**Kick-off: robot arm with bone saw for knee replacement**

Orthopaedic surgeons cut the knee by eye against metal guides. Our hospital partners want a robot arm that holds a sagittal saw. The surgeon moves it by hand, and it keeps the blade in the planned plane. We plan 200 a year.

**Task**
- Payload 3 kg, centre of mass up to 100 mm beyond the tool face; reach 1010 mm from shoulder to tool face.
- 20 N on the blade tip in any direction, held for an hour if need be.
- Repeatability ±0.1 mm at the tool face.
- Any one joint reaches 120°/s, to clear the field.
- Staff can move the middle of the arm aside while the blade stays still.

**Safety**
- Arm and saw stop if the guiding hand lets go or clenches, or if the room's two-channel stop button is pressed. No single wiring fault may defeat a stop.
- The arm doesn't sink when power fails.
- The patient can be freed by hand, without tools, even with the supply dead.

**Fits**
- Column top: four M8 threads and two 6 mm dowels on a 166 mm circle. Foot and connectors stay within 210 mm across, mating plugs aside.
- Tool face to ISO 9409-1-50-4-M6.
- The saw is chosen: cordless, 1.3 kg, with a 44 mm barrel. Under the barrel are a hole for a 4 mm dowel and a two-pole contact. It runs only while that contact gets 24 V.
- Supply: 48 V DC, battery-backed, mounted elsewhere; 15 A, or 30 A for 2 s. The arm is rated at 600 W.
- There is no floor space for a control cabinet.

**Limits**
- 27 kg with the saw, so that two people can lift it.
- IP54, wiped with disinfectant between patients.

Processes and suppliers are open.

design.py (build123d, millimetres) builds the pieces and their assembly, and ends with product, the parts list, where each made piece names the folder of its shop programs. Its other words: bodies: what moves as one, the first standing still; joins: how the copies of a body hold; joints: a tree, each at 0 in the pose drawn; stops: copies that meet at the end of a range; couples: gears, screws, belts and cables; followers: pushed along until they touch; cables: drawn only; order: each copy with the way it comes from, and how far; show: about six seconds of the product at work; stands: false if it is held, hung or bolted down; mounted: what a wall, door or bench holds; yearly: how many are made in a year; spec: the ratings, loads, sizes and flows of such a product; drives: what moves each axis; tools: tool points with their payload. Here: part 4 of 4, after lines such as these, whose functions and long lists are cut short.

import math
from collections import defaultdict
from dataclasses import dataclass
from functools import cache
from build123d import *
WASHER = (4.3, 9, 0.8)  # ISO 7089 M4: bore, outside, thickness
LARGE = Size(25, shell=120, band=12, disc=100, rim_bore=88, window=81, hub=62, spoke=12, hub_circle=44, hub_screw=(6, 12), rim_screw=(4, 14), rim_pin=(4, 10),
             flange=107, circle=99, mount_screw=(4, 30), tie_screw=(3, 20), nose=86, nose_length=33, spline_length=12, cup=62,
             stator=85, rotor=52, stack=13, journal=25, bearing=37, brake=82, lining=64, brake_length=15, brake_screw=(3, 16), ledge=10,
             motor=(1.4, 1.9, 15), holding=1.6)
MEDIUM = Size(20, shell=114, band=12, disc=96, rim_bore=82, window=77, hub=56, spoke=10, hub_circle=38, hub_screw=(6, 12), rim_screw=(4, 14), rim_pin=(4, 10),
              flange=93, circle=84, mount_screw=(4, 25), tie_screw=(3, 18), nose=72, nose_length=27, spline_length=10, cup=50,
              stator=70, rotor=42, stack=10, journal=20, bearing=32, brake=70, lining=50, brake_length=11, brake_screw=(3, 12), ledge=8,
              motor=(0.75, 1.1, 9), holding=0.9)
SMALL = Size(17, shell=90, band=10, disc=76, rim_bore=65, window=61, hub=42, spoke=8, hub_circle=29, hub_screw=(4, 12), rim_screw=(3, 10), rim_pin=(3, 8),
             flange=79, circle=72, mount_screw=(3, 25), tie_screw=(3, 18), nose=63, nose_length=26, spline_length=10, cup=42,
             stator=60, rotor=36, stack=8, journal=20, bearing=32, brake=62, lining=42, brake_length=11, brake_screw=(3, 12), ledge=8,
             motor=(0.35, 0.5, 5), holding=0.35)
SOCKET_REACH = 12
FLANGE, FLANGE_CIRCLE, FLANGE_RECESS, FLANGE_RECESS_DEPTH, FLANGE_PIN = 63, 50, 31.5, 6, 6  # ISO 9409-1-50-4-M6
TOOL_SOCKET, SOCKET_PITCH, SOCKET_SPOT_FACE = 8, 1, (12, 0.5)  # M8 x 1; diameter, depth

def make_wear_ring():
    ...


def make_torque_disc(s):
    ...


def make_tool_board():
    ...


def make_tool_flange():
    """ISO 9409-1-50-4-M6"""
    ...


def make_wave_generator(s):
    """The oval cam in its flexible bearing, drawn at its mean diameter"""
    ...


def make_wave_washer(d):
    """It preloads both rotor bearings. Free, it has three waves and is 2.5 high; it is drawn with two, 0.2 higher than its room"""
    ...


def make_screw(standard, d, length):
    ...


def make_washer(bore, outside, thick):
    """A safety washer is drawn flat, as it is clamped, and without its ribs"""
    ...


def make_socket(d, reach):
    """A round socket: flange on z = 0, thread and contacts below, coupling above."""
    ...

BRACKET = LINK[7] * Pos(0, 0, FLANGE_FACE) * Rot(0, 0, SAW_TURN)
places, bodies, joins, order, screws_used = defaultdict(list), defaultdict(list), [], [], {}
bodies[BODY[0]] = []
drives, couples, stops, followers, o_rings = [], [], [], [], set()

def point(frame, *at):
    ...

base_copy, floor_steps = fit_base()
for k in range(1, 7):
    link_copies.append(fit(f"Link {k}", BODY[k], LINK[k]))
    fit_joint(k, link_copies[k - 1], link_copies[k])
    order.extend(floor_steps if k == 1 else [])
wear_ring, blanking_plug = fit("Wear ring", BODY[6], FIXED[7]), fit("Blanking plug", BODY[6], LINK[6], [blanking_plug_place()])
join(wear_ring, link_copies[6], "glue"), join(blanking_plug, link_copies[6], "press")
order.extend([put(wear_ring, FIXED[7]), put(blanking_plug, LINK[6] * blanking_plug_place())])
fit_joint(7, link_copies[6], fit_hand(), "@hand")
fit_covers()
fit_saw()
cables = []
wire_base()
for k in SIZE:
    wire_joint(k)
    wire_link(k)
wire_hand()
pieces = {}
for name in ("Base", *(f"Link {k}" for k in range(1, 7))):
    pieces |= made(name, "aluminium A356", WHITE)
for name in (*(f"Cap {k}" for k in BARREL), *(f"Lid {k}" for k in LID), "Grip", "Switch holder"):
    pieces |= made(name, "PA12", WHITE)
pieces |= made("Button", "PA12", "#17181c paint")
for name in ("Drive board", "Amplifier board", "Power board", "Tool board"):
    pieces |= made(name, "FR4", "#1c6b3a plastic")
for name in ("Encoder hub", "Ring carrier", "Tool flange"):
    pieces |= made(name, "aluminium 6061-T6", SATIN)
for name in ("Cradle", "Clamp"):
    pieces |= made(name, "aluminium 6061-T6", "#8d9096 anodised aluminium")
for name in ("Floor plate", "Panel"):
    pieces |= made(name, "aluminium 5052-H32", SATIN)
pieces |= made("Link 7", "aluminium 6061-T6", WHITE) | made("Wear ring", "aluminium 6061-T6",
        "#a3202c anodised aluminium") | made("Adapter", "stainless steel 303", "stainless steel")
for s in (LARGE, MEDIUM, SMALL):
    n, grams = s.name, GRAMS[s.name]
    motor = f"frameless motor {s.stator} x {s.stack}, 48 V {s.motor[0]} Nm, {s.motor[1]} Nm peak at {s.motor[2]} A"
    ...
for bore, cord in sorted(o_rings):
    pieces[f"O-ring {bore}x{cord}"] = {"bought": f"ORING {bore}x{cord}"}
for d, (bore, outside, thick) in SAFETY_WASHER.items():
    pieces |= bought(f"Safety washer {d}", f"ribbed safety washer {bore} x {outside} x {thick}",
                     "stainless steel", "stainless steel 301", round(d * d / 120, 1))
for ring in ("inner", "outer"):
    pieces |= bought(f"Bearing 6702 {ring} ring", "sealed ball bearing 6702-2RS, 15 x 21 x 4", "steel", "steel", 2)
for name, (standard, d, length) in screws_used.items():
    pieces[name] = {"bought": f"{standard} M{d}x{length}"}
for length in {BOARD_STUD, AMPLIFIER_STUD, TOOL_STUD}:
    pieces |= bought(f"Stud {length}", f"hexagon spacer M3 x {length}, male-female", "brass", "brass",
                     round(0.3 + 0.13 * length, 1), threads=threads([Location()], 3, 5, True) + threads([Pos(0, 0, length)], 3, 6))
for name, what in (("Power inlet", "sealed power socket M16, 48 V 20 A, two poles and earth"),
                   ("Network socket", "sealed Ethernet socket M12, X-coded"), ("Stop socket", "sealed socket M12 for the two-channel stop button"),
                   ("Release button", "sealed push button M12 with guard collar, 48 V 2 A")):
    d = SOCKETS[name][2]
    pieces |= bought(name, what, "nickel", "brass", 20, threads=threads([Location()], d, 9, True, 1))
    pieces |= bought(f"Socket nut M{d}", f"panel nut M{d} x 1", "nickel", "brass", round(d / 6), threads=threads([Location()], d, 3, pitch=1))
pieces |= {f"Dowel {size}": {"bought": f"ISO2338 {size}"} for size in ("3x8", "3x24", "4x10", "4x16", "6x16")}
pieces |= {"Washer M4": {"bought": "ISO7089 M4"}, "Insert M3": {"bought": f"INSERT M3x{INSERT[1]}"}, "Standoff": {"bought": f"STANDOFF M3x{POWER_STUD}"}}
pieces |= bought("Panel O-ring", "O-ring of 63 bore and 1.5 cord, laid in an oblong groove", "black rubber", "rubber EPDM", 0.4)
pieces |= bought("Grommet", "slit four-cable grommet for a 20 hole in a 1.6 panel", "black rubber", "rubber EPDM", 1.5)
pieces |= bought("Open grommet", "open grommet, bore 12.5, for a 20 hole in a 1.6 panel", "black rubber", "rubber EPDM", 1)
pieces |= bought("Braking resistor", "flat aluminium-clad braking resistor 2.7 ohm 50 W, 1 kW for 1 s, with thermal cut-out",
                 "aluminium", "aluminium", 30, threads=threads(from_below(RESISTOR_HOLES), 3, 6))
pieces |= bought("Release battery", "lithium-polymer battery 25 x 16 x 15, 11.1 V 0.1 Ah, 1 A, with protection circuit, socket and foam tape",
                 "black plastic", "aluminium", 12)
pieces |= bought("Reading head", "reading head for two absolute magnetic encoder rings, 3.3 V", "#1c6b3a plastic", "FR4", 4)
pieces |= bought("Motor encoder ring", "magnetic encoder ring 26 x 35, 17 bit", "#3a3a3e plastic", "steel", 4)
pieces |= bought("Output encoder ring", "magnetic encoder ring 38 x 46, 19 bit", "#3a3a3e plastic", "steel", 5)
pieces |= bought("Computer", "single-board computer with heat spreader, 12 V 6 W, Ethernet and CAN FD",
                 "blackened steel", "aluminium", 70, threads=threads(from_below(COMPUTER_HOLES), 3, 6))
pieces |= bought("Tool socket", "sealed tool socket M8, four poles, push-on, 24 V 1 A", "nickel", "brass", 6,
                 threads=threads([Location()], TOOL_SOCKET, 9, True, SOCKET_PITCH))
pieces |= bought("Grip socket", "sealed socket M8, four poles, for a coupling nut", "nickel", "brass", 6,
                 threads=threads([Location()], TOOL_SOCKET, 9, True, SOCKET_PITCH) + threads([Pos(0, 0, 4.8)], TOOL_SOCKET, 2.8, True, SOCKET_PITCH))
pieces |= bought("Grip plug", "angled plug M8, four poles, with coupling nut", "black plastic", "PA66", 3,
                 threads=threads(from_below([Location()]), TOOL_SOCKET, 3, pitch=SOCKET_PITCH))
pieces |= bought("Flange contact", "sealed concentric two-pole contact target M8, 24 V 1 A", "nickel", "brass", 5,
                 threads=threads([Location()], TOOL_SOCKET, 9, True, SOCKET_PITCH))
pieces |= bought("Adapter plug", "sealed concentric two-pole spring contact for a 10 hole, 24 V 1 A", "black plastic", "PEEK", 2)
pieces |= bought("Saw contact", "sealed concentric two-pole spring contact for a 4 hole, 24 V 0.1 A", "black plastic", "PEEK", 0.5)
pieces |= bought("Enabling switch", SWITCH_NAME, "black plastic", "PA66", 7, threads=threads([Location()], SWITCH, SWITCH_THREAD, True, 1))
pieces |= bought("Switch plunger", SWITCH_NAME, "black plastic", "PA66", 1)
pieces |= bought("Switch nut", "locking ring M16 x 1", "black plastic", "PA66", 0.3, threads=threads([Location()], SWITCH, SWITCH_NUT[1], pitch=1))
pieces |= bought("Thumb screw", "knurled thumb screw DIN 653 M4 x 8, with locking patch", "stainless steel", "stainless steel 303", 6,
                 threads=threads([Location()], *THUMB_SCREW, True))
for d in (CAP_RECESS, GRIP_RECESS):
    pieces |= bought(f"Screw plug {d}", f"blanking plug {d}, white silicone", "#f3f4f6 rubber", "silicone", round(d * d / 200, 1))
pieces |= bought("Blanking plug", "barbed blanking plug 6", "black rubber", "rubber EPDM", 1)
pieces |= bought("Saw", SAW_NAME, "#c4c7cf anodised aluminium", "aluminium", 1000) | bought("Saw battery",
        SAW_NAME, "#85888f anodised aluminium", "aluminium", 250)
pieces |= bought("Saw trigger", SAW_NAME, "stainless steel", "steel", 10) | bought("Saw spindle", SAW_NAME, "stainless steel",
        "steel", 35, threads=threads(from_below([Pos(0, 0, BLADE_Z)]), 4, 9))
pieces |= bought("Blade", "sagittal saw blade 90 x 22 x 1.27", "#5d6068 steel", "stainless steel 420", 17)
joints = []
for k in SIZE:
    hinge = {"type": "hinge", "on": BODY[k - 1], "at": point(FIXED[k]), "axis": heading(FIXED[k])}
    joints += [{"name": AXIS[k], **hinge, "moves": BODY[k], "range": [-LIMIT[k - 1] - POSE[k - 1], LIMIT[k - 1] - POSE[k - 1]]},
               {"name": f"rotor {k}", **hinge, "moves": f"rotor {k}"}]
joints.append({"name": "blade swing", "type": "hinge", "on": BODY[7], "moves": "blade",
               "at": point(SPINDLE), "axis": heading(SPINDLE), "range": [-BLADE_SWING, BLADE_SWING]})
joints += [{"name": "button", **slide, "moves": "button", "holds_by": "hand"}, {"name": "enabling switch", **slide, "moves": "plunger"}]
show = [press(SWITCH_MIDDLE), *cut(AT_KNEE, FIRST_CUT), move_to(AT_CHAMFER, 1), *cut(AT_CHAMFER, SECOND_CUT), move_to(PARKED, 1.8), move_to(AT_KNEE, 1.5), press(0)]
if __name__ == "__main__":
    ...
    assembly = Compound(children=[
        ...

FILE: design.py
        *[at * make_tool_board() for at in places["Tool board"]],  # Tool board
        *[at * make_tool_flange() for at in places["Tool flange"]],  # Tool flange
        *[at * make_socket(TOOL_SOCKET, SOCKET_REACH) for at in places["Tool socket"]],  # Tool socket
        *[at * make_torque_disc(SMALL) for at in places["Torque disc 17"]],  # Torque disc 17
        *[at * make_torque_disc(MEDIUM) for at in places["Torque disc 20"]],  # Torque disc 20
        *[at * make_torque_disc(LARGE) for at in places["Torque disc 25"]],  # Torque disc 25
        *[at * make_washer(*WASHER) for at in places["Washer M4"]],  # Washer M4
        *[at * make_wave_generator(SMALL) for at in places["Wave generator 17 i100"]],  # Wave generator 17 i100
        *[at * make_wave_generator(MEDIUM) for at in places["Wave generator 20 i100"]],  # Wave generator 20 i100
        *[at * make_wave_generator(LARGE) for at in places["Wave generator 25 i100"]],  # Wave generator 25 i100
        *[at * make_wave_generator(LARGE) for at in places["Wave generator 25 i120"]],  # Wave generator 25 i120
        *[at * make_wave_washer(32) for at in places["Wave washer 32"]],  # Wave washer 32
        *[at * make_wave_washer(37) for at in places["Wave washer 37"]],  # Wave washer 37
        *[at * make_wear_ring() for at in places["Wear ring"]],  # Wear ring
        *[at * make_screw("ISO7380", 3, 6) for at in places["Button screw M3x6"]],  # Button screw M3x6
        *[at * make_screw("ISO7380", 3, 8) for at in places["Button screw M3x8"]],  # Button screw M3x8
        *[at * make_screw("ISO10642", 3, 10) for at in places["Countersunk screw M3x10"]],  # Countersunk screw M3x10
        *[at * make_screw("ISO10642", 4, 14) for at in places["Countersunk screw M4x14"]],  # Countersunk screw M4x14
        *[at * make_screw("ISO4762", 2.5, 6) for at in places["Screw M2.5x6"]],  # Screw M2.5x6
        *[at * make_screw("ISO4762", 3, 12) for at in places["Screw M3x12"]],  # Screw M3x12
        *[at * make_screw("ISO4762", 3, 14) for at in places["Screw M3x14"]],  # Screw M3x14
        *[at * make_screw("ISO4762", 3, 16) for at in places["Screw M3x16"]],  # Screw M3x16
        *[at * make_screw("ISO4762", 3, 18) for at in places["Screw M3x18"]],  # Screw M3x18
        *[at * make_screw("ISO4762", 3, 20) for at in places["Screw M3x20"]],  # Screw M3x20
        *[at * make_screw("ISO4762", 3, 25) for at in places["Screw M3x25"]],  # Screw M3x25
        *[at * make_screw("ISO4762", 3, 6) for at in places["Screw M3x6"]],  # Screw M3x6
        *[at * make_screw("ISO4762", 3, 8) for at in places["Screw M3x8"]],  # Screw M3x8
        *[at * make_screw("ISO4762", 4, 12) for at in places["Screw M4x12"]],  # Screw M4x12
        *[at * make_screw("ISO4762", 4, 16) for at in places["Screw M4x16"]],  # Screw M4x16
        *[at * make_screw("ISO4762", 4, 25) for at in places["Screw M4x25"]],  # Screw M4x25
        *[at * make_screw("ISO4762", 4, 30) for at in places["Screw M4x30"]],  # Screw M4x30
        *[at * make_screw("ISO4762", 5, 14) for at in places["Screw M5x14"]],  # Screw M5x14
        *[at * make_screw("ISO4762", 6, 12) for at in places["Screw M6x12"]],  # Screw M6x12
        *[at * make_screw("ISO4762", 6, 16) for at in places["Screw M6x16"]],  # Screw M6x16
    ])

product = {
    "name": "Seven-axis surgical arm with bone saw, for knee replacement",
    "yearly": 200,
    "pieces": pieces,
    "bodies": dict(bodies),
    "joins": joins,
    "joints": joints,
    "stops": stops,
    "followers": followers,
    "couples": couples,
    "drives": drives,
    "tools": [{"on": "Tool flange-1", "at": point(BRACKET), "payload_kg": 3}],
    "cables": cables,
    "order": order,
    "show": show,
    "stands": False,
    "mounted": ["Base-1"],
    "spec": {"grams": 24100, "volts": 48, "watts": 600, "ip": 54, "mates": [["Tool flange-1", f"PCD {FLANGE_CIRCLE}"]]},  # 22 kg of arm; 2.1 kg of saw and bracket are an estimate
}
